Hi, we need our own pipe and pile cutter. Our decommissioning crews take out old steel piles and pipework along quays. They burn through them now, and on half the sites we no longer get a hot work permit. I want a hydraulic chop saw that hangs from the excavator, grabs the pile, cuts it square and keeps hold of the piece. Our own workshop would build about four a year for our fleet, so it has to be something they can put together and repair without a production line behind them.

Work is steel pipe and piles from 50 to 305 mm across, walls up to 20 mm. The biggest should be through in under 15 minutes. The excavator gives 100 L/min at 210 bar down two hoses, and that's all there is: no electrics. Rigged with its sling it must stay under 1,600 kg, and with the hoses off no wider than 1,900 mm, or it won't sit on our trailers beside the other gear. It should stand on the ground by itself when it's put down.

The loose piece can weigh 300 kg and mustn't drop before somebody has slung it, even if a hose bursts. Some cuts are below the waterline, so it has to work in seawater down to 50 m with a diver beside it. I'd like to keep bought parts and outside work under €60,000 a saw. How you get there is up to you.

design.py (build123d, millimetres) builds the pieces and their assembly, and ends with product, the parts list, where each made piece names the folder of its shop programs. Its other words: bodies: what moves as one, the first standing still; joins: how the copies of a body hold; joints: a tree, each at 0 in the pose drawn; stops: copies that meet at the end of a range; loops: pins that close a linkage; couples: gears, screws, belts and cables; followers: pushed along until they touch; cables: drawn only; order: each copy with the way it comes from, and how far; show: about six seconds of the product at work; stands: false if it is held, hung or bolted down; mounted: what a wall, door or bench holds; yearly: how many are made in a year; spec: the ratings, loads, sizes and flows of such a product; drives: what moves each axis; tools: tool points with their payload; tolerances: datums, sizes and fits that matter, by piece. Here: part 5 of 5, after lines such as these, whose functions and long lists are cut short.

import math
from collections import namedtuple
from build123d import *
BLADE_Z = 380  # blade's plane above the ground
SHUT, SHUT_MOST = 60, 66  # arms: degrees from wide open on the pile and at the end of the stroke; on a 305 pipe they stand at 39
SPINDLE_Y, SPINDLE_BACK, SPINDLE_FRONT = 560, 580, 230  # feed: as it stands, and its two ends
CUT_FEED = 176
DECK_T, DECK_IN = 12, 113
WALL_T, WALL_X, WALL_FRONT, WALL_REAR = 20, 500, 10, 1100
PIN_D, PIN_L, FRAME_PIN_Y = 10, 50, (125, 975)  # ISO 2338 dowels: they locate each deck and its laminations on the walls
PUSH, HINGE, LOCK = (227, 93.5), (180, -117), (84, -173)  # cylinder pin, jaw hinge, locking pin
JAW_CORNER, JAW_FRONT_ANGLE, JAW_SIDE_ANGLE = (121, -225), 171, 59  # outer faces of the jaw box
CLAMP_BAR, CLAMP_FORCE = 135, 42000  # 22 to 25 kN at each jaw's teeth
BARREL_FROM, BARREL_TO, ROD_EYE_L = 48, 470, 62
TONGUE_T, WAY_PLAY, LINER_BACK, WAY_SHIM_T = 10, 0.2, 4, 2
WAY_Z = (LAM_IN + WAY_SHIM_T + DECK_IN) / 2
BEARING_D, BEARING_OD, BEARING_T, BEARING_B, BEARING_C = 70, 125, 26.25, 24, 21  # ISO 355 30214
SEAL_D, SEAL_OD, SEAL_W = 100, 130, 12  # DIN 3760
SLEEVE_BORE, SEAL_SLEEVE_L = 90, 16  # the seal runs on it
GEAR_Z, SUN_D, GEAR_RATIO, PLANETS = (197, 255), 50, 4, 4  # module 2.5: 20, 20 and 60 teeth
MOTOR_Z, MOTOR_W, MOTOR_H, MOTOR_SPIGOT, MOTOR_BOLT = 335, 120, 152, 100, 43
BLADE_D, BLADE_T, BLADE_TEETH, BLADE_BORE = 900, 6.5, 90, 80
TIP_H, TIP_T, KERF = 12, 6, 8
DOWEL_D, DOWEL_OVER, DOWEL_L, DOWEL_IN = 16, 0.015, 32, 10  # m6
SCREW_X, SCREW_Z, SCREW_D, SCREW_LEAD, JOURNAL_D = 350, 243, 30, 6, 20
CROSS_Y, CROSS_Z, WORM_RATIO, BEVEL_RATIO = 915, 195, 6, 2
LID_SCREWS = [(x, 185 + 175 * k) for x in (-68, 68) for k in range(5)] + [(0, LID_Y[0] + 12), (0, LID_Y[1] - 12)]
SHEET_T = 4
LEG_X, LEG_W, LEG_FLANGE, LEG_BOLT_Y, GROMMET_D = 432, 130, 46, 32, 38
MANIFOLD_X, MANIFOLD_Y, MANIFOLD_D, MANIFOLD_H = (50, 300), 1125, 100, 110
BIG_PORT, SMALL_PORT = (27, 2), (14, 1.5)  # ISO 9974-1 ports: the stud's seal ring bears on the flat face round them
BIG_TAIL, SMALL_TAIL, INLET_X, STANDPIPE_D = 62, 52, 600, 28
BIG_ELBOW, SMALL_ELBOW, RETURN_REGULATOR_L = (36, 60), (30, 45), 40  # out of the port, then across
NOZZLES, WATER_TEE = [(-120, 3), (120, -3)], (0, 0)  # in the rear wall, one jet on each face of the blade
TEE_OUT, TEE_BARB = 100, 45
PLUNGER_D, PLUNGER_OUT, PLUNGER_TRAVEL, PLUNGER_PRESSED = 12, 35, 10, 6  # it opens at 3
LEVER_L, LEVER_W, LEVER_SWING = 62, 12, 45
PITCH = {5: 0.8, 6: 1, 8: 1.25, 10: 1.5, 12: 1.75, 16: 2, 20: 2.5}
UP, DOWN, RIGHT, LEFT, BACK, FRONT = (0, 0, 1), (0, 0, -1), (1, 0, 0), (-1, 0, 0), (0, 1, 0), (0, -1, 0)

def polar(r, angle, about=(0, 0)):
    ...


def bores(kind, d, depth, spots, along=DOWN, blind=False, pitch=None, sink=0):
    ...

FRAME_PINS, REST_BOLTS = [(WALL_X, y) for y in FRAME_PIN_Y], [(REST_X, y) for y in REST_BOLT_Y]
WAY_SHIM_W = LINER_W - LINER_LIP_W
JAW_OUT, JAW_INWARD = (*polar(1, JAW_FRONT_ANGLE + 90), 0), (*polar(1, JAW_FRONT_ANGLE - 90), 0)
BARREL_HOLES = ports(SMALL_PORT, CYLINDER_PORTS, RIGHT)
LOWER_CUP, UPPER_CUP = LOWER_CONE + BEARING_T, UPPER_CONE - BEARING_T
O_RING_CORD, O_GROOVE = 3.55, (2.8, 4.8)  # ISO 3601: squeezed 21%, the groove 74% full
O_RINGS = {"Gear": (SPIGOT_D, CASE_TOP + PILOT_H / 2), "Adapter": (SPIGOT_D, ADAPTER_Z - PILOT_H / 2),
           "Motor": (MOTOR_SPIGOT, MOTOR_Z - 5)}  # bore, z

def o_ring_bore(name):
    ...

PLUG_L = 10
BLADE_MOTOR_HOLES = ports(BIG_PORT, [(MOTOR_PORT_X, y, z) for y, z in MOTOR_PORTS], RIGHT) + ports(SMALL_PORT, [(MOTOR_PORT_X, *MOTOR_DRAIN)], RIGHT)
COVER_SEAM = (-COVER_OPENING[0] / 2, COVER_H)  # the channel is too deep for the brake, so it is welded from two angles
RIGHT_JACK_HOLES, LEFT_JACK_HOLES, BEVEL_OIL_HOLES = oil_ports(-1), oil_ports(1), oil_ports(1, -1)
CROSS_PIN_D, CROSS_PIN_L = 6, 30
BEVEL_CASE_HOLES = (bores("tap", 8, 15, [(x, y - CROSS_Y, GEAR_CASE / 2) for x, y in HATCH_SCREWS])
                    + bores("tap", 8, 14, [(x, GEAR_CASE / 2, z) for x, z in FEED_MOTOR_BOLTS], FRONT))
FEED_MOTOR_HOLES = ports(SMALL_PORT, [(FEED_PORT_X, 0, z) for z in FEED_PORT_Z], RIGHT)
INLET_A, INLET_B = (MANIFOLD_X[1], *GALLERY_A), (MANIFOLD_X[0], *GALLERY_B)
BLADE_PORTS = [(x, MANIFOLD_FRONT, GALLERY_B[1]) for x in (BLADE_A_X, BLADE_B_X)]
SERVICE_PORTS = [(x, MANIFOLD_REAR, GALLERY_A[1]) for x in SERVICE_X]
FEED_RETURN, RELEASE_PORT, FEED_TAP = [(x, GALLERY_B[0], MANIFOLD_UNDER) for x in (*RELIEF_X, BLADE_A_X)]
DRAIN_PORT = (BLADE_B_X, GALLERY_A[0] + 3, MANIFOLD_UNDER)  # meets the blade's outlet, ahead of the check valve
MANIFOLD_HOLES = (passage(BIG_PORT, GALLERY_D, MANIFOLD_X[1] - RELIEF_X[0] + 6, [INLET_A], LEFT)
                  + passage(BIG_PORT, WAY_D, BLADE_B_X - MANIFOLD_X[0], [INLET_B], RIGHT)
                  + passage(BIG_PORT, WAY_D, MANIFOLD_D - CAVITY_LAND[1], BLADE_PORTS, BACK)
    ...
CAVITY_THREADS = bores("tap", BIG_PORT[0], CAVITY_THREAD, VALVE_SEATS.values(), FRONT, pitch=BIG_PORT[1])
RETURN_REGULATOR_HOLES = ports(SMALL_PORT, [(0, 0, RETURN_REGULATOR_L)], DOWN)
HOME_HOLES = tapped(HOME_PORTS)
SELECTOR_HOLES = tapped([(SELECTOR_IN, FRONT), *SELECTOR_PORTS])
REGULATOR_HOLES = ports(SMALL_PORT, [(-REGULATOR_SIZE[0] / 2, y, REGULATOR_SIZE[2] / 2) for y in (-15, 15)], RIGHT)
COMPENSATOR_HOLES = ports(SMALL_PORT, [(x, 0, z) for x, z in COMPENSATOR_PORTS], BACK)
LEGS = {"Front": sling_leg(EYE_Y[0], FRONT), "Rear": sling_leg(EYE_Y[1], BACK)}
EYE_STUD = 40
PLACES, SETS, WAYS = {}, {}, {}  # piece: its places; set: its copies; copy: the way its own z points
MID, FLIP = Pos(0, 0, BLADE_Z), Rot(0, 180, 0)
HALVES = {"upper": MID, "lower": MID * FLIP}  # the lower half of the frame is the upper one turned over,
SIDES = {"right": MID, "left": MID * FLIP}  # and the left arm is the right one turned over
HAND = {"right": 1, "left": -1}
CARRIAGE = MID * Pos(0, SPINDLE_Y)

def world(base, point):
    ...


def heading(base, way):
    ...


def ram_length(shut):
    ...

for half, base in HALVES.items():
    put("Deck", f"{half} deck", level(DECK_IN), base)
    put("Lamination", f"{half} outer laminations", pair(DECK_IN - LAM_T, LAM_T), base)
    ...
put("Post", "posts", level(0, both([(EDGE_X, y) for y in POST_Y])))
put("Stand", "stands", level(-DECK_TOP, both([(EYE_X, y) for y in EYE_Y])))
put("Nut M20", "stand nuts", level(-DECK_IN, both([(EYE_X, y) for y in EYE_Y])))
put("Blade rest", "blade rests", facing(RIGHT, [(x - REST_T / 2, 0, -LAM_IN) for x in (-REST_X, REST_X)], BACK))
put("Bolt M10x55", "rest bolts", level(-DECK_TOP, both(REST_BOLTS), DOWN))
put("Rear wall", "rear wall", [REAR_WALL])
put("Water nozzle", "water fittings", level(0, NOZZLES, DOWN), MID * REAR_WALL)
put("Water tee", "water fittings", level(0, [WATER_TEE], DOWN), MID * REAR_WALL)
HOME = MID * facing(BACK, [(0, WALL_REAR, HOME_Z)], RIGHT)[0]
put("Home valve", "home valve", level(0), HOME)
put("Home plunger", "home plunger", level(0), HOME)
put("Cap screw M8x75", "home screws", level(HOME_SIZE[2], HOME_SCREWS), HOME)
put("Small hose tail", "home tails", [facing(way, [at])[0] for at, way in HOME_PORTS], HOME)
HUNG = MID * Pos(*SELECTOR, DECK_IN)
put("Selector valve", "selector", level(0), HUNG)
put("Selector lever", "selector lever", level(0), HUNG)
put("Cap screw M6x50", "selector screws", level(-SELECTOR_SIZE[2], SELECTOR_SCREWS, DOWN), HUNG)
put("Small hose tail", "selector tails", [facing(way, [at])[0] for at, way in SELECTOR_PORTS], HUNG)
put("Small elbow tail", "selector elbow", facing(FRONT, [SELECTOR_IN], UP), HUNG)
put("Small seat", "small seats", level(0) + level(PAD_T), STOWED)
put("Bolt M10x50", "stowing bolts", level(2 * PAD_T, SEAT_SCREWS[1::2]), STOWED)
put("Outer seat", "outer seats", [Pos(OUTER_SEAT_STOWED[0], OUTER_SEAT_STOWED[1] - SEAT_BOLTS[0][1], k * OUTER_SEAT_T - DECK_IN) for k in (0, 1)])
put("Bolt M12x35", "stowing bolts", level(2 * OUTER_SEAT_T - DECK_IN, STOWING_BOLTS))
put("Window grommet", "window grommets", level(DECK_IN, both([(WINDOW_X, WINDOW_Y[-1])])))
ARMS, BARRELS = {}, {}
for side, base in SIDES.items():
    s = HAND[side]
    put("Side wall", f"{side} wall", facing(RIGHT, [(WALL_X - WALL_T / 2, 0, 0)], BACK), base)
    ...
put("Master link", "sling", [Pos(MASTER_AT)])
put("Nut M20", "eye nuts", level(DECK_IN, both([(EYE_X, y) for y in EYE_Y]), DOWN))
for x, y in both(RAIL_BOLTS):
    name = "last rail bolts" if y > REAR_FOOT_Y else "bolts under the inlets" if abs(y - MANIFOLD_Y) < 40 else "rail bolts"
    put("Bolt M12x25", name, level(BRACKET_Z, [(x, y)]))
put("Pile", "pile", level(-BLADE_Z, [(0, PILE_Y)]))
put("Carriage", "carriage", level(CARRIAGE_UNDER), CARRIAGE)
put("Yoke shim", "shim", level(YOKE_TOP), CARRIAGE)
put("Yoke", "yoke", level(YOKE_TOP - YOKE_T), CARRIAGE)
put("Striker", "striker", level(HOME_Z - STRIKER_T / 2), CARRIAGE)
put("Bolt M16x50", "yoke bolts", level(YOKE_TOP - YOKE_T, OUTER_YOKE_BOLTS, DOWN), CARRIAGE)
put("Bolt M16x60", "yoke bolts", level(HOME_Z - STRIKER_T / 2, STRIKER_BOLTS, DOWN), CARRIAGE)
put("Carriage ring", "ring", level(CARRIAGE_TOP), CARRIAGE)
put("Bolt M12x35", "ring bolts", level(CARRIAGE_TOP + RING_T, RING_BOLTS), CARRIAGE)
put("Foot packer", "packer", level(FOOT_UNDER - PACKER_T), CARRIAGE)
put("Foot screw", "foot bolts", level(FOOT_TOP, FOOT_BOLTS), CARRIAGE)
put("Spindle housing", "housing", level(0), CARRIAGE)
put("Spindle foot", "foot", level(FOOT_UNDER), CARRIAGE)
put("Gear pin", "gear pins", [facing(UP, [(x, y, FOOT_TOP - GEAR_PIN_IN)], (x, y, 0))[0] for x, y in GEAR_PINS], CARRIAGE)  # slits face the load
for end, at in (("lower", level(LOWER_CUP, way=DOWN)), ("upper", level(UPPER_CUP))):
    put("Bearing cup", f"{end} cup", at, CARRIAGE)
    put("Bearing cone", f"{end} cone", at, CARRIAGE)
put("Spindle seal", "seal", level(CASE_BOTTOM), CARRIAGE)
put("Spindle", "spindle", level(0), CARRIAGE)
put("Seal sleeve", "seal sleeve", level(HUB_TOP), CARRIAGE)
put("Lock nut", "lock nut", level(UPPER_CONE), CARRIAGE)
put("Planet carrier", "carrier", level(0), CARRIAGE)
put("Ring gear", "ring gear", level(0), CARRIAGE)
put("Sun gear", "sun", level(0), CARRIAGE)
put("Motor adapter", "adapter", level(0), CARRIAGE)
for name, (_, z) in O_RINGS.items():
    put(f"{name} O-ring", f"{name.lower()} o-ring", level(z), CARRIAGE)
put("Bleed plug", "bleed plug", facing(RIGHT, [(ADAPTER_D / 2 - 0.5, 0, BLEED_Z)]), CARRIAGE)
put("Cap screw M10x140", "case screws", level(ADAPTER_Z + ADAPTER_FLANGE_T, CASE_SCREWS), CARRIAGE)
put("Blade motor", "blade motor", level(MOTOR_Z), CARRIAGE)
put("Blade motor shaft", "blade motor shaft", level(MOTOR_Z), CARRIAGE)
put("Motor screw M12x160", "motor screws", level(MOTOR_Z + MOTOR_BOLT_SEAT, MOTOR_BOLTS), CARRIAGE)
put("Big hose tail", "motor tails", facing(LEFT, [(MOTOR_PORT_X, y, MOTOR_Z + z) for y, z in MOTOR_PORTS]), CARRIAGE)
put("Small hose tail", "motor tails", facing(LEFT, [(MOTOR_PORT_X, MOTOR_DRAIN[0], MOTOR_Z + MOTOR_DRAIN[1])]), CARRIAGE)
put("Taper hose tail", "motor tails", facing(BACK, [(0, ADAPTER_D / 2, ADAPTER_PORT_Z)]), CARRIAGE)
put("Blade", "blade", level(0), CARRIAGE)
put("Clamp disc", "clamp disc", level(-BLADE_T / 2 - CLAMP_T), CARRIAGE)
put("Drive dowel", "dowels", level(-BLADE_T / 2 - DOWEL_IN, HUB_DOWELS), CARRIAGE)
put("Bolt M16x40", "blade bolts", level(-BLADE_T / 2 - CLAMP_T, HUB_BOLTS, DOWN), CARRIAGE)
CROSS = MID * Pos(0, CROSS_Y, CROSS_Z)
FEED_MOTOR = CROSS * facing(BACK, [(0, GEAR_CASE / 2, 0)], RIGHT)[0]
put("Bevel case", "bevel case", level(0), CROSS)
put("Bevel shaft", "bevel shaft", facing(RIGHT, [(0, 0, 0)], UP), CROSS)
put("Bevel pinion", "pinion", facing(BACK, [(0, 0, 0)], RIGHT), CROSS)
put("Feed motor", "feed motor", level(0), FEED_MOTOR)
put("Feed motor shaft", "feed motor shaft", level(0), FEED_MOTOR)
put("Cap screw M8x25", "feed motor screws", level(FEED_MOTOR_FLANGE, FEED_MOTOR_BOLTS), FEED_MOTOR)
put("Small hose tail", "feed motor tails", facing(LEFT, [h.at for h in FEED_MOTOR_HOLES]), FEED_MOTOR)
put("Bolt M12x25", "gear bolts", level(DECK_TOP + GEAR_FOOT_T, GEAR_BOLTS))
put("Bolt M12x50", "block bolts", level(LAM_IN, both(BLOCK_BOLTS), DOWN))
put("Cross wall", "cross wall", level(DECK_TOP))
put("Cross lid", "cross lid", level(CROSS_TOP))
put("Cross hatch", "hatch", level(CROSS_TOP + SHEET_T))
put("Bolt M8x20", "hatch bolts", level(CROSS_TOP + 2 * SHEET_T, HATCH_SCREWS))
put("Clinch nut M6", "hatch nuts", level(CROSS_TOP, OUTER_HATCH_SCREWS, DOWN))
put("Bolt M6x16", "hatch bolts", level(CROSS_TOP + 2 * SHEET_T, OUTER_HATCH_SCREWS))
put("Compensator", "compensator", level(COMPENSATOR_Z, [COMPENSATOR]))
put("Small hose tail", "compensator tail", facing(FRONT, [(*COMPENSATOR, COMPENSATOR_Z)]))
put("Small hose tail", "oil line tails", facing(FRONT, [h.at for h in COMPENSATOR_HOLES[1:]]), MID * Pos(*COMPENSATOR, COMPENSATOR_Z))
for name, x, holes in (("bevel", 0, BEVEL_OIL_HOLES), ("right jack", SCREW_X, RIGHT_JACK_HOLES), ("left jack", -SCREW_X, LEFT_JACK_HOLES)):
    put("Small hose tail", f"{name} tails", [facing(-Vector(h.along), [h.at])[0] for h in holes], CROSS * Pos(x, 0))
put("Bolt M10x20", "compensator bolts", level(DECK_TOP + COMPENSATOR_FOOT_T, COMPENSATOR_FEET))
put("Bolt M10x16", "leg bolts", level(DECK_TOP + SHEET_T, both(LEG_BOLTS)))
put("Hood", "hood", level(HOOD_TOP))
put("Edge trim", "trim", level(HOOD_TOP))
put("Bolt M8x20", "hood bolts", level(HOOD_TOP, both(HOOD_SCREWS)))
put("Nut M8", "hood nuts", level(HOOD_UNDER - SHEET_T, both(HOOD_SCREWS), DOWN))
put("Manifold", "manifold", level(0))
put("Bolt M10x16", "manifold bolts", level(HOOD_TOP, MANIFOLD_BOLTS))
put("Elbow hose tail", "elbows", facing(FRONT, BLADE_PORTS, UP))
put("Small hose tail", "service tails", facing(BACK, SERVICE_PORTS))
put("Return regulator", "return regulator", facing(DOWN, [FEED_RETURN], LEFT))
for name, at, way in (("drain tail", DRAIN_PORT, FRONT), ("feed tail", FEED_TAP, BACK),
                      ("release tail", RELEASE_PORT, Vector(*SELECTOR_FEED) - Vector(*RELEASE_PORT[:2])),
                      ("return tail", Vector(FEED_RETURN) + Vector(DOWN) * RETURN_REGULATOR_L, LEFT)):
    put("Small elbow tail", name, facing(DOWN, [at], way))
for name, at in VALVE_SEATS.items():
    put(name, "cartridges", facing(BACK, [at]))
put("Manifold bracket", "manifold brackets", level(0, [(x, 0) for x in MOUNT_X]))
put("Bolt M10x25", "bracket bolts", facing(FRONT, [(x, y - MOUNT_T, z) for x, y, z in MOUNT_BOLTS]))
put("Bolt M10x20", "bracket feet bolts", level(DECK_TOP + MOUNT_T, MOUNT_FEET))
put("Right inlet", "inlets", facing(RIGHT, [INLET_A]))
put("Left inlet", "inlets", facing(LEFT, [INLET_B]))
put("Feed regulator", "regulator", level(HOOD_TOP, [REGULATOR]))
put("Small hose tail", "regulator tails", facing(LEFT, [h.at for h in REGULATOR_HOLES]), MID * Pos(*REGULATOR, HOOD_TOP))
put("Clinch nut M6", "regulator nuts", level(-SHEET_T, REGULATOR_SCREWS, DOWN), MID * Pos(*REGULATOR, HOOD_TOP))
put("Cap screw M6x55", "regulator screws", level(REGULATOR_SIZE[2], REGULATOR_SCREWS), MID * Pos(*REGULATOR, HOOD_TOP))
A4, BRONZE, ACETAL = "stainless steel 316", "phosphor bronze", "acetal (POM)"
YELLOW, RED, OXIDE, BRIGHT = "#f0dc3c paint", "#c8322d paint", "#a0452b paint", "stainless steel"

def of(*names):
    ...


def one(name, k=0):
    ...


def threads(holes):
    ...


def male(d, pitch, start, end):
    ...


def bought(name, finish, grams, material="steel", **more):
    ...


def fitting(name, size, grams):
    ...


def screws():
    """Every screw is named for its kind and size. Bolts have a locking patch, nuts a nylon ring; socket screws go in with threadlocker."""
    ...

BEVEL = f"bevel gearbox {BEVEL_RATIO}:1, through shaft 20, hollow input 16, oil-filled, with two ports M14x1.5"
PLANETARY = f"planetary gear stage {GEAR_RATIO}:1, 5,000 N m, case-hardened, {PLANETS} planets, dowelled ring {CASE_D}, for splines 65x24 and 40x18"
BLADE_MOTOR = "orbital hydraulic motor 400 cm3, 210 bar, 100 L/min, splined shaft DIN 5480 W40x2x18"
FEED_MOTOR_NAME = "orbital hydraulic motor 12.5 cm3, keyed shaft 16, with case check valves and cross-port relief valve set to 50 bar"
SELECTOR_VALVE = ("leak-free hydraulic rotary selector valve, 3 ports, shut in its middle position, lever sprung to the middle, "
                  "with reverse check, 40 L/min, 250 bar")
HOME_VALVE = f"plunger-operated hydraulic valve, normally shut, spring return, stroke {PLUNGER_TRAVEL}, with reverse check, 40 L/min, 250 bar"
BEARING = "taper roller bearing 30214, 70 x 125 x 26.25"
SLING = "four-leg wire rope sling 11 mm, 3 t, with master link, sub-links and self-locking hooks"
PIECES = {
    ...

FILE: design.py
    "Bevel pinion": bought(BEVEL, "ground steel", 110),
    "Feed motor": bought(FEED_MOTOR_NAME, YELLOW, 3600, "cast iron"),
    "Feed motor shaft": bought(FEED_MOTOR_NAME, "ground steel", 280),
    "Selector valve": bought(SELECTOR_VALVE, BRIGHT, 1300, A4),
    "Selector lever": bought(SELECTOR_VALVE, RED, 80, A4),
    "Home valve": bought(HOME_VALVE, BRIGHT, 1200, A4),
    "Home plunger": bought(HOME_VALVE, BRIGHT, 45, A4),
    "Blade motor": bought(BLADE_MOTOR, YELLOW, 15000, "cast iron"),
    "Blade motor shaft": bought(BLADE_MOTOR, "ground steel", 2200),
    "Ring gear": bought(PLANETARY, YELLOW, 8000),
    "Planet carrier": bought(PLANETARY, "ground steel", 6800),
    "Sun gear": bought(PLANETARY, "ground steel", 1650),
    "Bearing cup": bought(BEARING, "ground steel", 412, "bearing steel 100Cr6"),
    "Bearing cone": bought(BEARING, "ground steel", 838, "bearing steel 100Cr6"),
    "Spindle seal": bought("rotary shaft seal 100 x 130 x 12, type AS with dust lip, nbr", "black rubber", 130, "rubber NBR"),
    "Seal sleeve": bought(f"shaft wear sleeve {SLEEVE_BORE} x {SEAL_D} x {SEAL_SLEEVE_L}, stainless, 55 HRC, plunge ground", "ground steel", 180,
                          "hardened stainless steel 440B"),
    "Way shim": bought(f"laminated peel shim strip {WAY_SHIM_W:g} x 3, stainless, peeled to about {WAY_SHIM_T}", BRIGHT, 190, A4),
    **{f"{name} O-ring": {"bought": f"ORING {o_ring_bore(name)}x{O_RING_CORD}", "material": "rubber NBR"} for name in O_RINGS},
    "Bleed plug": bought("taper screw plug DIN906 M14x1.5, stainless, hexagon socket 7", YELLOW, 9, A4, threads=male(*SMALL_PORT, 0, -PLUG_L)),
    "Lock nut": bought("self-locking bearing nut M70x2", "blackened steel", 280,
                       threads=threads(bores("tap", BEARING_D, 14, [(0, 0, 0)], UP, pitch=2))),
    # clamped on its hub it buckles at 44 kN on the rim; the feed gives 25 kN at most
    "Blade": bought(f"carbide-tipped cold saw blade {BLADE_D} x {KERF} / {BLADE_T} x {BLADE_BORE}, {BLADE_TEETH} teeth, tensioned and ground",
                    "blackened steel", 31000, "hardened saw steel 75Cr1"),
    "Dowel": {"bought": f"ISO2338 {PIN_D}x{PIN_L}", "material": "hardened stainless steel 420", "finish": "ground steel"},
    "Foot screw": {"bought": "ISO4762 M16x70", "material": "steel, class 10.9", "finish": "zinc steel"},
    "Grease bolt": bought("greaseable hex flange bolt M12 x 25 with nipple, A4-80, with locking patch", BRIGHT, 48, A4,
                          threads=male(12, PITCH[12], 0, -25)),
    "Drive dowel": bought(f"hardened dowel pin {DOWEL_D} m6 x {DOWEL_L}, stainless, ISO 8734", "ground steel", 50, "hardened stainless steel 420"),
    "Spring pin": bought(f"slotted spring pin ISO 8752 {CROSS_PIN_D} x {CROSS_PIN_L}, stainless", BRIGHT, 4, "stainless spring steel 301"),
    "Gear pin": bought(f"slotted spring pin ISO 8752 {PIN_D} x {PIN_L}, heavy duty, martensitic stainless", BRIGHT, 18,
                       "hardened stainless steel 420"),
    "Small hose tail": fitting("hose tail DN6 with swivel nut, on stud coupling ISO 9974-2 M14x1.5 with its seal, 400 bar", SMALL_PORT, 85),
    "Small elbow tail": fitting("swivel elbow hose tail DN6, ISO 9974-2 stud M14x1.5 with its seal, 400 bar", SMALL_PORT, 120),
    "Taper hose tail": fitting("hose tail DN6 with swivel nut, on DIN 3852-C taper stud coupling M14x1.5, 250 bar", SMALL_PORT, 85),
    "Big hose tail": fitting("crimped hose tail DN16, ISO 9974-2 stud M27x2 with its seal, 250 bar", BIG_PORT, 280),
    "Elbow hose tail": fitting("swivel elbow hose tail DN16, ISO 9974-2 stud M27x2 with its seal, 250 bar", BIG_PORT, 480),
    "Right inlet": fitting("standpipe 28 x 300 with swivel hose coupling DN19, ISO 9974-2 stud M27x2 with its seal, 250 bar", BIG_PORT, 1400),
    "Left inlet": fitting("standpipe 28 x 650 with swivel hose coupling DN19, ISO 9974-2 stud M27x2 with its seal, 250 bar", BIG_PORT, 2600),
    **{name: fitting(f"cartridge {kind}, 120 L/min, 250 bar, for cavity ISO 7789 M27x2, with its seals", BIG_PORT, grams) for name, kind, grams in (
        ("Sequence valve", "kick-down sequence valve with reverse check, air-vented, set to 150 bar", 420),
        ("Holding valve", "sequence valve, side to nose, air-vented, set to 70 bar", 420),
        ("Relief valve", "direct-acting relief valve, nose to side, set to 210 bar", 400),
        ("Return relief valve", "direct-acting relief valve, side to nose, set to 90 bar", 400),
        ("Check valve", "check valve, nose to side, 0.5 bar", 210))},
    "Return regulator": fitting("in-line flow regulator 7.5 L/min with free reverse flow, ISO 9974 M14x1.5 stud and port, 250 bar", SMALL_PORT, 120),
    "Water nozzle": {**fitting("water jet nozzle M14x1.5 with hose barb 10", SMALL_PORT, 50), "finish": "brass", "material": "brass CW617N"},
    "Water tee": {**fitting("water coupling with two hose barbs 10, blind stud M14x1.5", SMALL_PORT, 240), "finish": "brass",
                  "material": "brass CW617N"},
    "Feed regulator": bought("lockable pressure-compensated flow regulator 0 to 6 L/min with bypass check and 10 micron filter, 210 bar",
                             "zinc steel", 1700),
    "Compensator": bought("spring-loaded oil compensator 0.5 L, 0.4 bar, with three ports M14x1.5", "black plastic", 1300, "acetal (POM)"),
    "Edge trim": bought("clip-on rubber edge trim for 4 mm sheet", "black rubber", 40, "rubber EPDM"),
    "Window grommet": bought(f"clip-on rubber edge trim for {DECK_T} mm plate, 280 long", "black rubber", 30, "rubber EPDM"),
    "Grommet half": bought(f"half of a two-piece rubber grommet: hole {GROMMET_D}, pipe {STANDPIPE_D}, panel {SHEET_T}", "black rubber", 6,
                           "rubber NBR"),
    **{f"{end} lifting eye": bought("swivel lifting eye M20, 2 t", RED, 850, threads=male(20, PITCH[20], 0, -EYE_STUD)) for end in LEGS},
    "Master link": bought(SLING, RED, 1150),
    "Sub link": bought(SLING, RED, 550),
    "Sling hook": bought(SLING, RED, 800),
    "Rope eye": bought(SLING, "zinc steel", 260),
    **{f"{end} rope": bought(SLING, "zinc steel", 450) for end in LEGS},
    "Pile": bought("steel tube pile 177.8 x 10", "#4d3b2b paint", 32000, prop=True),
    "Washer M20": {"bought": "ISO7089 M20", "material": A4, "finish": BRIGHT},
    "Clinch nut M6": {"bought": "CLINCH M6", "material": "precipitation-hardened stainless steel", "finish": BRIGHT},
    **dict(screws()),
}
for name, holes in {"Right barrel": BARREL_HOLES, "Left barrel": [h._replace(at=(*h.at[:2], -h.at[2])) for h in BARREL_HOLES],
                    "Blade motor": BLADE_MOTOR_HOLES, "Feed motor": FEED_MOTOR_HOLES,
                    "Right jack case": RIGHT_JACK_HOLES, "Left jack case": LEFT_JACK_HOLES,
                    "Bevel case": BEVEL_CASE_HOLES + BEVEL_OIL_HOLES, "Feed regulator": REGULATOR_HOLES, "Compensator": COMPENSATOR_HOLES,
                    "Home valve": HOME_HOLES, "Selector valve": SELECTOR_HOLES, "Return regulator": RETURN_REGULATOR_HOLES,
                    "Manifold": MANIFOLD_HOLES + CAVITY_THREADS}.items():
    PIECES[name]["threads"] = PIECES[name].get("threads", []) + threads(holes)

# With its locking pin drawn a jaw folds aside on its hinge, to let the blade out; here arm and jaw are one body, as at work
ARM_SETS = ("arm plates", "pivot bosses", "push bosses", "arm knuckles", "pivot pins", "pivot screws", "pivot washers", "pivot bolts", "push sleeves",
            "push pin", "sleeve screws", "push caps", "cap screws", "jaw box", "jaw cheeks", "inner cheeks", "doubler", "lock bosses", "jaw knuckle",
            "hinge pin", "hinge screws", "lock pin", "lock tab", "tab screw", "lock screw", "saddle", "saddle bolts", "fingers",
            "finger spacer", "spacer bolts", "inserts", "insert washers", "insert bolts", "insert nuts")
BODIES = {
    "frame": of("lower deck"),
    "carriage": of("carriage", "shim", "yoke", "webs", "feed stops", "striker", "yoke bolts", "lugs", "gussets", "right nut", "left nut",
                   *[f"nut {parts} at the {side}" for parts in ("plates", "screws") for side in SIDES], "ring", "ring bolts", "packer", "foot bolts",
                   "housing", "foot", "gear pins", "lower cup", "upper cup", "seal", "ring gear", "gear o-ring", "adapter", "adapter o-ring",
                   "bleed plug", "case screws", "blade motor", "motor o-ring", "motor screws", "motor tails"),
    "spindle": of("spindle", "seal sleeve", "lower cone", "upper cone", "lock nut", "carrier", "blade", "clamp disc", "dowels", "blade bolts"),
    "blade rotor": of("sun", "blade motor shaft"),
    "cross shaft": of("bevel shaft", "cross pins",
                      *[f"{side} {name}" for side in SIDES for name in ("cross shaft", "worm", "side disc", "side disc screw")]),
    "feed rotor": of("pinion", "feed motor shaft"),
    "home plunger": of("home plunger"),
    "selector lever": of("selector lever"),
}
JOINTS = [
    {"name": "feed", "type": "slide", "on": "frame", "moves": "carriage", "at": world(CARRIAGE, (0, 0, WAY_Z)), "axis": FRONT,
     "range": [SPINDLE_Y - SPINDLE_BACK, SPINDLE_Y - SPINDLE_FRONT]},  # on work under 305 the feed stops meet the jaws sooner: on this pile at 242
    {"name": "blade", "type": "hinge", "on": "carriage", "moves": "spindle", "at": world(CARRIAGE, (0, 0, LOWER_CUP)), "axis": UP},
    {"name": "blade rotor", "type": "hinge", "on": "carriage", "moves": "blade rotor", "at": world(CARRIAGE, (0, 0, MOTOR_Z)), "axis": UP},
    {"name": "cross shaft", "type": "hinge", "on": "frame", "moves": "cross shaft", "at": world(CROSS, (0, 0, 0)), "axis": RIGHT},
    {"name": "feed rotor", "type": "hinge", "on": "frame", "moves": "feed rotor", "at": world(FEED_MOTOR, (0, 0, 0)), "axis": BACK},
    {"name": "home valve", "type": "slide", "on": "frame", "moves": "home plunger", "at": world(HOME, (0, 0, 0)), "axis": BACK,
     "range": [0, PLUNGER_TRAVEL]},
    {"name": "selector", "type": "hinge", "on": "frame", "moves": "selector lever", "at": world(HUNG, (0, 0, 0)), "axis": UP,
     "range": [-LEVER_SWING, LEVER_SWING], "holds_by": of("selector lever", "selector")},
]
JOINS = [[one("cross wall"), one("cross lid"), "weld"], [one("trim"), one("hood"), "clamp"], [one("seal"), one("housing"), "press"],
         [one("lower cup"), one("housing"), "press"], [one("upper cup"), one("housing"), "press"], [one("lower cone"), one("spindle"), "press"],
         [one("seal sleeve"), one("spindle"), "press"], *[[roll, one("housing"), "press"] for roll in of("gear pins")],
         *[[dowel, one(f"{side} wall"), "press"] for half, sides in (("upper", ("right", "left")), ("lower", ("left", "right")))
           for dowel, side in zip(of(f"{half} frame dowels"), [side for side in sides for _ in FRAME_PINS])],
         *[[web, other, "weld"] for k, web in enumerate(of("webs")) for other in (one("yoke"), one("feed stops", k // 2))],
         *[[nut, one("cross lid"), "press"] for nut in of("hatch nuts")],
         *[[grommet, one("upper deck"), "clamp"] for grommet in of("window grommets")],
         *[[nut, one("hood"), "press"] for nut in of("regulator nuts")],
         *[[part, one(f"{half} seat beam"), "weld"] for half in HALVES for part in of(f"{half} keepers", f"{half} seat backs")],
         *[[dowel, one("clamp disc"), "press"] for dowel in of("dowels")],
         *[[a, b, "press"] for half in HALVES for a, b in zip(of(f"{half} pivot bushes"), of(f"{half} pivot housings"))],
         *[[part, one("yoke"), "weld"] for part in of("lugs", "gussets")], *[[a, b, "weld"] for a, b in zip(of("lugs"), of("gussets"))],
         ["Sub link-1", "Master link-1", "linked"], ["Sub link-2", "Master link-1", "linked"]]
for k, (eye, rope) in enumerate(zip(of("lifting eyes"), of("ropes")), 1):
    lower, upper = f"Rope eye-{2 * k - 1}", f"Rope eye-{2 * k}"  # each is the rope's own end, round a thimble and into a ferrule
    JOINS += [[f"Sling hook-{k}", eye, "linked"], [lower, f"Sling hook-{k}", "linked"], [lower, rope, "crimp"], [upper, rope, "crimp"],
              [upper, f"Sub link-{(k + 1) // 2}", "linked"]]
LOOPS, DRIVES = [], []
for k, side in enumerate(SIDES):  # the covers' seams are TIG butt welds, all other welds MAG fillets
    def it(name, k=0):
        return one(f"{side} {name}", k)

    BODIES |= {f"{side} arm": of(*[f"{side} {name}" for name in ARM_SETS]), f"{side} barrel": of(f"{side} barrel", f"{side} barrel tails"),
               f"{side} rod": of(f"{side} rod"),
               f"{side} screw": of(f"{side} screw", f"{side} front disc", f"{side} front disc screw")}
    JOINTS += [
        {"name": f"{side} arm", "type": "hinge", "on": "frame", "moves": f"{side} arm", "at": world(ARMS[side], (0, 0, 0)),
         "axis": heading(ARMS[side], DOWN), "range": [-SHUT, SHUT_MOST - SHUT]},
        {"name": f"{side} cylinder", "type": "hinge", "on": "frame", "moves": f"{side} barrel", "at": world(BARRELS[side], (0, 0, 0)),
         "axis": heading(BARRELS[side], DOWN), "range": [-4.5, 2]},
        {"name": f"{side} clamp", "type": "slide", "on": f"{side} barrel", "moves": f"{side} rod", "at": world(BARRELS[side], (BARREL_TO, 0, 0)),
         "axis": heading(BARRELS[side], RIGHT),
         "range": [round(ram_length(shut) - ram_length(SHUT), 2) for shut in (0, SHUT_MOST)]},
        {"name": f"{side} screw", "type": "hinge", "on": "frame", "moves": f"{side} screw",
         "at": world(MID, (HAND[side] * SCREW_X, CROSS_Y, SCREW_Z)), "axis": BACK}]
    LOOPS.append({"between": [f"{side} rod", f"{side} arm"], "at": world(ARMS[side], (*PUSH, 0)), "axis": UP})
    DRIVES.append({"joint": f"{side} clamp", "by": [it("barrel"), it("rod")], "rated": CLAMP_FORCE, "peak": CLAMP_FORCE, "speed": 35,
                   "brake": True})  # 63 bore at 135 bar; it has no brake, its check valves hold it
    for end in (0, 1):
        JOINS += [[it(name, end), it("arm plates", end), "weld"] for name in ("pivot bosses", "push bosses", "arm knuckles")]
        JOINS += [[it("jaw cheeks", end), it("jaw box"), "weld"], [it("inner cheeks", end), it("jaw box"), "weld"],
                  [it("inner cheeks", end), it("doubler"), "weld"], [it("lock bosses", end), it("jaw cheeks", end), "weld"],
                  [it("fingers", end), it("saddle"), "weld"], [it("anchor ribs", end), it("anchor plate"), "weld"],
                  [it("anchor ribs", end), it("anchor web"), "weld"], [one("cross pins", 2 * k + end), it("cross shaft"), "press"]]
    JOINS += [[it("jaw knuckle"), it("jaw box"), "weld"], [it("doubler"), it("jaw box"), "weld"], [it("anchor web"), it("anchor plate"), "weld"],
              [it("screw bush"), it("front block"), "press"], [it("cover side"), it("cover"), "weld"],
              *[[nut, it("cover" if x > COVER_SEAM[0] else "cover side"), "press"] for nut, (x, _) in zip(of(f"{side} lid nuts"), LID_SCREWS)]]
    for plate, under in zip(of(f"{side} end brackets", f"{side} side brackets"), of(f"{side} feet")):
        JOINS += [[plate, it("rail"), "weld"], [plate, under, "weld"]]
DRIVES += [
    # 400 cm3 at 200 bar and 100 L/min, through 4:1
    {"joint": "blade", "by": of("blade motor", "blade motor shaft"), "rated": 4400, "peak": 4600, "speed": 360},
    # 15 kN at 30 bar, 25 kN at the relief, 5 mm/s back on 7.5 L/min; it has no brake, its screws lock themselves
    {"joint": "feed", "by": of("feed motor", "feed motor shaft"), "rated": 15000, "peak": 25000, "speed": 5, "brake": True}]
COUPLES = [
    {"follows": "blade rotor", "drive": "blade", "ratio": GEAR_RATIO, "between": of("sun", "carrier"), "unit": True},
    *[{"follows": f"{side} screw", "drive": "feed", "ratio": 360 / SCREW_LEAD, "between": of(f"{side} screw", f"{side} nut"), "unit": True}
      for side in SIDES],
    # the left worm meshes with its wheel in the same way, and keeps the two screws in step
    {"follows": "cross shaft", "drive": "right screw", "ratio": WORM_RATIO, "between": of("right worm", "right screw"), "unit": True},
    {"follows": "feed rotor", "drive": "cross shaft", "ratio": BEVEL_RATIO, "between": of("pinion", "bevel shaft"), "unit": True},
]


# ---------------------------------------------------------------- order of assembly
def step(names, way=None, travel=60, **more):
    listed = [copy for name in names.split(", ") for copy in ([name] if name[0] == "@" or name in WAYS else SETS[name])]
    return {"put": listed, **({"from": way, "travel": travel} if way else {}), **more}


def fitted(*names, travel=80, against=False, reached=()):
    """Steps for what goes on along its own axis: screws, nuts, washers and fittings. reached: the further moves to the outside."""
    steps = []
    for name in names:
        for way in dict.fromkeys(WAYS[copy] for copy in SETS[name]):
            out = [-v if against else v for v in way]
            moves = {"path": [[v * travel for v in out], *reached]} if reached else {"from": out, "travel": travel}
            steps.append({"put": [copy for copy in SETS[name] if WAYS[copy] == way], **moves})
    return steps


def group(name, *steps):
    return {"group": name, "steps": list(steps)}


def half_frame(half, *between):
    inward = heading(HALVES[half], DOWN)
    return [step(f"{half} deck"), step(f"{half} outer laminations", inward), step(f"{half} inner laminations", inward),
            *fitted(f"{half} ledge bolts", f"{half} ledge nuts"), *between,
            step(f"{half} liner stops", inward),
            group(f"{half} seat", step(f"{half} seat beam"), step(f"{half} seat backs", inward), step(f"{half} keepers", heading(HALVES[half], UP)),
                  step(f"{half} seat pad", inward), step(f"{half} seat spacers", inward), *fitted(f"{half} pad screws"),
                  step(f"{half} seat lip", inward), *fitted(f"{half} lip screws")),
            step(f"@{half} seat", inward), *fitted(f"{half} guide bolts", f"{half} seat plates", f"{half} seat bolts"),
            step(f"{half} pivot housings", inward), *fitted(f"{half} housing bolts", f"{half} pivot bushes")]


def side_wall(side):
    out = heading(SIDES[side], RIGHT)
    return [group(f"{side} anchor", step(f"{side} anchor plate"), step(f"{side} anchor web", out), step(f"{side} anchor ribs", out, 160)),
            group(f"{side} wall", step(f"{side} wall"), step(f"@{side} anchor", out), *fitted(f"{side} anchor bolts")), step(f"@{side} wall", UP)]


def arm_plate(side, end):
    name, way = f"{side} arm plate {end + 1}", heading(ARMS[side], (UP, DOWN)[end])
    return [group(name, step(one(f"{side} arm plates", end)),
                  *[step(one(f"{side} {part}", end), way, 130) for part in ("pivot bosses", "push bosses", "arm knuckles")]),
            step(f"@{name}", FRONT, 300)]


def clamp(side):
    top, out, ahead = heading(ARMS[side], UP), heading(ARMS[side], JAW_OUT), heading(BARRELS[side], RIGHT)
    off_hinge, hollow = heading(ARMS[side], polar(30, JAW_SIDE_ANGLE + 180) + (0,)), heading(ARMS[side], JAW_INWARD)
    return [
        step(f"{side} anchor sleeves", FRONT, 100),
        group(f"{side} cylinder", step(f"{side} barrel, {side} rod"), *fitted(f"{side} barrel tails", travel=20)),
        step(f"@{side} cylinder", ahead, 800), step(f"{side} anchor pin", UP, 230), *fitted(f"{side} anchor washers", f"{side} anchor pin bolts"),
        *arm_plate(side, 0), *arm_plate(side, 1), *fitted(f"{side} pivot pins", travel=120), *fitted(f"{side} pivot screws", travel=30),
        *fitted(f"{side} pivot washers", f"{side} pivot bolts", travel=60, reached=[(0, -400, 0)]),
        step(f"{side} push sleeves", FRONT, 100), step(f"{side} push pin", UP, 360),
        *fitted(f"{side} push caps", f"{side} cap screws", f"{side} sleeve screws", travel=30),
        group(f"{side} fingers", step(f"{side} saddle"), step(f"{side} fingers", heading(ARMS[side], polar(1, -65) + (0,)), 100)),
        group(f"{side} jaw", step(f"{side} jaw box"), step(f"{side} doubler", hollow), step(f"{side} inner cheeks", hollow, 120),
              step(one(f"{side} jaw cheeks"), top), step(one(f"{side} jaw cheeks", 1), [-v for v in top]),
              *fitted(f"{side} lock bosses"),
              step(f"{side} jaw knuckle", heading(ARMS[side], polar(1, JAW_SIDE_ANGLE) + (0,))),
              step(f"@{side} fingers", heading(ARMS[side], polar(1, -65) + (0,)), 100),
              *fitted(f"{side} saddle bolts", travel=45), step(f"{side} finger spacer", out, 200),
              *fitted(f"{side} spacer bolts", travel=50),
              step(one(f"{side} inserts"), top, 30), step(one(f"{side} inserts", 1), [-v for v in top], 30),
              *fitted(f"{side} insert washers", travel=10),
              *fitted(f"{side} insert bolts", travel=40), *fitted(f"{side} insert nuts", travel=17)),
        step(f"@{side} jaw", path=[off_hinge, (0, -300, 0)]), step(f"{side} hinge pin", UP, 350), *fitted(f"{side} hinge screws", travel=30),
        group(f"{side} lock", step(f"{side} lock pin"), *fitted(f"{side} lock tab", f"{side} tab screw", travel=25)), step(f"@{side} lock", UP, 380),
        *fitted(f"{side} lock screw", travel=20)]


def rail(side):
    return [group(f"{side} rail", step(f"{side} rail"), step(f"{side} side brackets", along=one(f"{side} rail")),
                  step(f"{side} end brackets", (-HAND[side], 0, 0), 30), step(f"{side} feet", DOWN)),
            step(f"@{side} rail", UP)]


SPINDLE_STEPS = [step("housing"), step("gear o-ring", UP, 20), step("foot", DOWN, 150), step("gear pins", UP),
                 step("lower cup, lower cone", DOWN), step("seal", DOWN), group("shaft", step("spindle"), step("seal sleeve", UP, 170)),
                 step("@shaft", DOWN, 230), step("upper cup, upper cone", UP, 120), step("lock nut", UP, 100),
                 step("carrier, ring gear, sun", UP, 100),
                 group("adapter", step("adapter"), step("adapter o-ring", DOWN, 20)), step("@adapter", UP, 100),
                 *fitted("case screws", travel=150),
                 group("blade motor", step("blade motor, blade motor shaft"), step("motor o-ring", DOWN, 80)), step("@blade motor", UP, 100),
                 *fitted("motor screws", travel=170), *fitted("motor tails", "bleed plug", travel=30)]
FEED_STEPS = [step("bevel case, bevel shaft, pinion"), step("feed motor, feed motor shaft", BACK),
              *fitted("feed motor screws", "feed motor tails", "bevel tails", travel=30),
              *[s for side in SIDES for s in (*fitted(f"{side} cross shaft"),
                                              step(f"{side} jack, {side} screw, {side} worm, {side} nut", (HAND[side], 0, 0)))],
              step("cross pins", UP, 40), *fitted("right jack tails", "left jack tails", travel=30)]
MANIFOLD_STEPS = [step("manifold"), step("manifold brackets", FRONT),
                  *fitted("bracket bolts", "cartridges", "elbows", "service tails", "return regulator"),
                  *fitted("drain tail", "feed tail", "release tail", "return tail")]
HOOD_STEPS = [step("hood"), *fitted("regulator nuts"), step("trim", in_place="opened"), step("regulator", UP),
              *fitted("regulator screws", "regulator tails")]
ORDER = [
    *half_frame("lower"), *[step(seat, UP) for seat in of("small seats", "outer seats")], *fitted("stowing bolts"),
    step("stands", DOWN), *fitted("stand nuts"), step("blade rests", UP), *fitted("rest bolts"),
    *side_wall("right"), *side_wall("left"),
    group("rear wall", step("rear wall"), *fitted("water fittings"), step("home valve, home plunger", BACK), *fitted("home screws", "home tails")),
    step("@rear wall", UP), *fitted("lower frame dowels", "lower wall bolts"),
    step("posts", UP), *fitted("lower post washers", "lower post nuts"),
    group("upper half", *half_frame("upper", group("slide", step("carriage"), *fitted("liners", against=True)), step("@slide", DOWN),
                                    step("way shims", DOWN)),
          group("yoke", step("yoke"), step("lugs", UP), step("gussets", UP, 200), step("webs", DOWN), step("feed stops", DOWN)),
          step("shim", DOWN), step("@yoke", DOWN, 260),
          step("striker", DOWN), *fitted("yoke bolts"),
          step("ring", UP), *fitted("ring bolts"), step("packer", UP), group("spindle", *SPINDLE_STEPS), step("@spindle", UP, 160),
          *fitted("foot bolts", travel=400),
          *[s for side in SIDES for s in (group(f"{side} block", step(f"{side} front block"), step(f"{side} screw bush", BACK)),
                                          step(f"@{side} block", UP, 200))],
          step("wings", UP, 200), step("face plates", UP, 200), *fitted("lower face bolts", "bush screws", travel=40),
          group("feed drive", *FEED_STEPS), step("@feed drive", BACK, 780), *fitted("gear bolts", travel=200),
          *[s for side, hand in HAND.items() for s in (step(f"nut plates at the {side}", path=[(20 * hand, 0, 0), (0, 0, 200)]),
                                                       *fitted(f"nut screws at the {side}", travel=50, reached=[(20 * hand, 0, 0), (0, 0, 200)]))],
          step("right rear block, left rear block", UP), *fitted("block bolts", travel=55), step("lifting eyes", UP), *fitted("eye nuts"),
          group("selector", step("selector, selector lever"), *fitted("selector tails", "selector elbow")), step("@selector", DOWN, 100),
          *fitted("selector screws")),
    step("@upper half", UP, 160), *fitted("upper frame dowels", "upper wall bolts", "upper post washers", "upper post nuts"),
    step("window grommets", in_place="opened"), step("blade", path=[[0, 0, -3], [0, -1250, 0]]),
    group("clamp disc", step("clamp disc"), step("dowels", UP)), step("@clamp disc", DOWN, 200), *fitted("blade bolts"),
    *[s for side in SIDES for s in (group(f"{side} cover", step(f"{side} cover"), step(f"{side} cover side", LEFT), *fitted(f"{side} lid nuts")),
                                    step(f"@{side} cover", UP, 200))],
    *fitted("right cover screws", "left cover screws", travel=20), *fitted("lids", "lid screws"),
    *clamp("right"), *clamp("left"), *fitted("upper face bolts", travel=40),

    *[s for side in SIDES for shaft in ("front", "side")
      for s in (*fitted(f"{side} {shaft} disc", travel=30, against=True), *fitted(f"{side} {shaft} disc screw", travel=10))],
    group("cross housing", step("cross wall"), step("cross lid", UP), *fitted("hatch nuts", travel=20)), step("@cross housing", UP, 150),
    *fitted("hatch", "hatch bolts"), group("manifold", *MANIFOLD_STEPS), step("@manifold", UP, 200), *fitted("bracket feet bolts", travel=250),
    step("compensator", UP), *fitted("compensator bolts", "compensator tail", "oil line tails", travel=25),
    step("hood legs", UP), *fitted("leg bolts"),
    group("hood", *HOOD_STEPS), step("@hood", UP, 200),
    *fitted("hood bolts", "manifold bolts"), *fitted("hood nuts", travel=20, reached=[(0, 300, 0)]), *fitted("inlets", travel=700),
    *fitted("front grommet halves", travel=20, reached=[(0, -40, 0), (0, 0, 200)]),
    *fitted("rear grommet halves", travel=20, reached=[(0, 40, 0), (0, 0, 200)]),
    *rail("right"), *rail("left"), *fitted("rail bolts", travel=250),
    *fitted("bolts under the inlets", travel=30, reached=[(0, -80, 0), (0, 0, 250)]),
    *fitted("last rail bolts", travel=30, reached=[(0, 200, 0)]),
    step("sling, ropes", in_place="opened"),  # the sling is bought made up, and only its hooks are opened
    step("pile", DOWN, 800),  # the pile stands in the ground, and the saw is brought to it with open jaws
]


# ---------------------------------------------------------------- hoses
def mouth(name, k, length):
    """Where the hose leaves a fitting, and which way."""
    piece, _, number = one(name, k).rpartition("-")
    place = PLACES[piece][int(number) - 1]
    elbow = {"Elbow hose tail": BIG_ELBOW, "Small elbow tail": SMALL_ELBOW}.get(piece)
    tip, way = ((elbow[1], 0, elbow[0]), RIGHT) if elbow else ((0, 0, length), UP)
    return next((body for body, held in BODIES.items() if one(name, k) in held), "frame"), world(place, tip), heading(place, way)


def hose(d, start, points, end=None, carried=0):
    """From one fitting through points to another; the last points that are carried ride with the far end."""
    spots = [Vector(start[1]), *[Vector(x, y, z + BLADE_Z) for x, y, z in points], *([Vector(end[1])] if end else [])]
    route = [list(start)]
    for k in range(1, len(points) + 1):
        way = sum(((b - a).normalized() for a, b in zip(spots[k - 1:k + 1], spots[k:k + 2])), Vector())
        route.append([end[0] if k > len(points) - carried else "frame", list(spots[k]), [round(v, 3) for v in way.normalized()]])
    return {"d": d, "finish": "black rubber", "through": route + ([[end[0], end[1], [-v for v in end[2]]]] if end else [])}


def small(name, k=0):
    return mouth(name, k, SMALL_TAIL)


def clamp_hoses(side):
    """One shuts the clamp, from gallery A; the other opens it, from the home valve."""
    s = HAND[side]
    behind = [(330, 1295, 285)] if side == "right" else [(120, 1295, 292), (-330, 1305, 255)]
    shuts = [(470, 1255, 245), (520, 1175, 215), (590, 1100, 200), (650, 1068, 120), (680, 1000, 50), (690, 850, 48), (692, 660, 55)]
    opens = [(300, 1145, 50), (530, 1140, 35), (640, 1085, 22), (676, 990, 20), (690, 850, 22), (692, 660, 29)]
    return [hose(13, small("service tails", s > 0), behind + [(s * x, y, z) for x, y, z in shuts], small(f"{side} barrel tails", 1)),
            hose(13, small("home tails", s < 0), [(s * x, y, z) for x, y, z in opens], small(f"{side} barrel tails", 0))]


# No electrics: two hoses from the excavator bring 100 L/min at 210 bar (35 kW); its lever is the stop, and dumps both.
# Lever eased to line A (right inlet, gallery A): 15 L/min shuts both clamps in 7 s, and their reducing valves set the grip.
# Lever full over: at 150 bar, so with the work gripped, the sequence valve kicks down and stays wide open; the checks on the barrels keep the grip,
#   also if a hose fails. Behind it the holding valve keeps 70 bar for the feed, however freely the blade runs, and passes the rest to the blade.
#   The regulator on the hood gives the feed motor 0.75 L/min for 30 mm/min, and up to 6 L/min for 0.045 mm a tooth. All return by gallery B.
# The telltale discs stand still when the feed has met the jaws or the end of its slot: the cut is through.
# Lever to line B (left inlet, gallery B): the check valve keeps the blade still. The return relief holds 90 bar, and the return regulator
#   gives the feed motor 7.5 L/min, which leave freely by the feed regulator's and the sequence valve's checks: its outlet is never under pressure.
# Gallery B reaches the clamps only through the selector. Lever held left: by the home valve, so they open only with the carriage right back.
#   Let go, it springs to the middle: shut, so they keep the offcut until it is slung; its check lets their return oil out as they close.
#   Held right: past the home valve, so they open with the carriage jammed anywhere.
# The relief valve from A to B limits the stall torque, the one on the feed motor the thrust. The blade motor's case drains ahead of the check valve.
# The compensator keeps the oil 0.4 bar over the sea in the spindle, the left jack, the bevel case and, through that, the right jack.
# Cooling water for cuts in air comes to the tee in the rear wall.
CABLES = [
    hose(27, mouth("inlets", 0, INLET_X - MANIFOLD_X[1]),
         [(800, 1115, 268), (960, 1200, 320), (990, 1290, 430), (900, 1370, 560), (700, 1400, 610), (450, 1390, 600), (150, 1320, 555),
          (-170, 1190, 490),
         (-345, 1020, 400), (-330, 850, 335), (-190, 750, 320), (-20, 740, 262), (140, 745, 280), (300, 760, 380), (450, 760, 560), (550, 740, 820),
          (610, 720, 1180), (640, 700, 1660), (640, 690, 2100)]),
    hose(27, mouth("inlets", 1, INLET_X + MANIFOLD_X[0]),
         [(-800, 1105, 235), (-1040, 1060, 140), (-1330, 1040, -20), (-1560, 1070, -150), (-1700, 1090, -240), (-1730, 1025, -313),
          (-1660, 935, -356), (-1525, 925, -364),
         (-1360, 950, -364), (-1220, 1100, -355), (-1090, 1300, -260), (-900, 1480, 0), (-620, 1500, 370), (-340, 1400, 720), (-110, 1250, 1080),
          (100, 1050, 1520), (230, 900, 1850), (320, 810, 2150)]),
    hose(24, mouth("elbows", 0, 0), [(110, 1030, 455), (-40, 990, 505), (-240, 900, 475), (-370, 760, 440), (-300, 610, 445)],
         mouth("motor tails", 1, BIG_TAIL), 1),
    hose(24, mouth("elbows", 1, 0), [(145, 1075, 450), (-15, 1025, 535), (-270, 930, 490), (-410, 760, 430), (-325, 575, 430)],
         mouth("motor tails", 0, BIG_TAIL), 1),
    hose(13, small("drain tail"), [(160, 1015, 205), (138, 988, 265), (125, 984, 340), (65, 980, 440), (-60, 950, 475), (-230, 870, 445),
                                   (-340, 740, 410), (-275, 595, 408)], small("motor tails", 2), 1),
    hose(13, small("compensator tail"), [(-245, 1020, 195), (-200, 990, 260), (-215, 950, 350), (-280, 860, 380), (-315, 715, 345), (-230, 665, 335),
                                         (-150, 760, 340), (-70, 815, 320), (-5, 750, 305)], small("motor tails", 3), 1),
    hose(13, small("oil line tails", 0), [(-200, 950, 162)], small("left jack tails")),
    hose(13, small("oil line tails", 1), [(-208, 1017, 188)], small("bevel tails", 1)),
    hose(13, small("bevel tails", 0), [(SCREW_X / 2, 930, 158)], small("right jack tails")),
    hose(13, small("feed tail"), [(215, 1270, 205), (125, 1330, 235), (-15, 1345, 300), (-165, 1345, 375), (-200, 1265, 365)],
         small("regulator tails", 1)),
    hose(13, small("regulator tails", 0), [(-230, 1215, 375), (-260, 1320, 365), (-205, 1345, 270), (-160, 1230, 215), (-170, 1105, 200)],
         small("feed motor tails", 1)),
    hose(13, small("return tail"), [(-85, 1150, 155), (-175, 1115, 165), (-175, 1055, 185)], small("feed motor tails", 0)),
    hose(13, small("release tail"), [(182, 1211, 176)], small("selector elbow")),
    *[hose(13, small("selector tails", k), [by], small("home tails", 2 + k)) for k, by in enumerate([(33, 1253, 70), (20, 1280, 65)])],
    *clamp_hoses("right"), *clamp_hoses("left"),
    *[hose(14, ("frame", world(MID, (math.copysign(TEE_BARB, x), WALL_REAR + TEE_OUT, 0)), (math.copysign(1, x), 0, 0)), [],
           mouth("water fittings", k, 30)) for k, (x, z) in enumerate(NOZZLES)],
]

OPEN_RAM = round(ram_length(15) - ram_length(SHUT), 1)
product = {
    "name": "Hydraulic chop saw for pipe and piles, 305 mm",
    "yearly": 4,
    "pieces": PIECES,
    "bodies": BODIES,
    "joins": JOINS,
    "joints": JOINTS,
    "stops": [{"joint": "feed", "at": SPINDLE_Y - SPINDLE_BACK, "between": [one("lugs"), one("upper deck")]},
              {"joint": "feed", "at": SPINDLE_Y - SPINDLE_FRONT, "between": [one("gussets"), one("upper deck")]}],
    "loops": LOOPS,
    "couples": COUPLES,
    "followers": [{"joint": "home valve", "between": of("home plunger", "striker"), "toward": -1}],  # its spring is inside the valve
    "drives": DRIVES,
    "tools": [{"on": one("blade"), "at": world(CARRIAGE, (0, -BLADE_D / 2, 0)), "payload_kg": 0}],
    "cables": CABLES,
    "order": ORDER,
    "show": [{"move": {"blade": 720, "feed": CUT_FEED}, "seconds": 2.6, "steady": True},
             {"move": {"blade": 360, "feed": SPINDLE_Y - SPINDLE_BACK}, "seconds": 1.2},
             {"move": {"right clamp": OPEN_RAM, "left clamp": OPEN_RAM}, "seconds": 1.2},
             {"move": {"right clamp": 0, "left clamp": 0}, "seconds": 1.2}],
    # The frame, and the spindle housing on its foot, are bolted up for a trial build, drilled and reamed for their pins as one, and match-marked.
    # The frame is first lined up by a bar through each pair of pivot bushes, and by a gauge between the guide edges.
    "tolerances": {"together": [["Deck", "Lamination"], ["Lamination", "Lamination"], ["Lamination", "Side wall"], ["Deck", "Side wall"],
                                ["Spindle housing", "Spindle foot"]]},
    "stands": False,
    "mounted": ["Master link-1", "Pile-1"],
    "spec": {
        "grams": 1400000,
        "size": [1651, None, None],
        "work": [{"drive": f"{side} clamp", "by": "fluid", "out": f"{side} arm", "travel": SHUT_MOST, "newtons": 7000000, "rated": CLAMP_FORCE}
                 for side in SIDES],
        "loads": [{"joint": "blade", "newton_metres": 4400}, {"in": one("manifold"), "bar": 210},
                  {"on": one("blade"), "newtons": 15000, "way": BACK, "at": world(CARRIAGE, (0, -BLADE_D / 2, 0))},  # the feed's thrust
                  *[{"on": insert, "newtons": 12500, "way": heading(ARMS[side], (*polar(1, -51), 0))} for side in SIDES
                    for insert in of(f"{side} inserts")[:1]]],  # the grip, on one finger
        "flows": [{"of": "hydraulic oil", "bar": bar, "in": world(MID, start), "out": world(MID, end), "bore": 6}
                  for bar, start, end in ((210, INLET_A, SERVICE_PORTS[0]), (90, INLET_B, RELEASE_PORT), (10, DRAIN_PORT, BLADE_PORTS[1]))],
    },
}
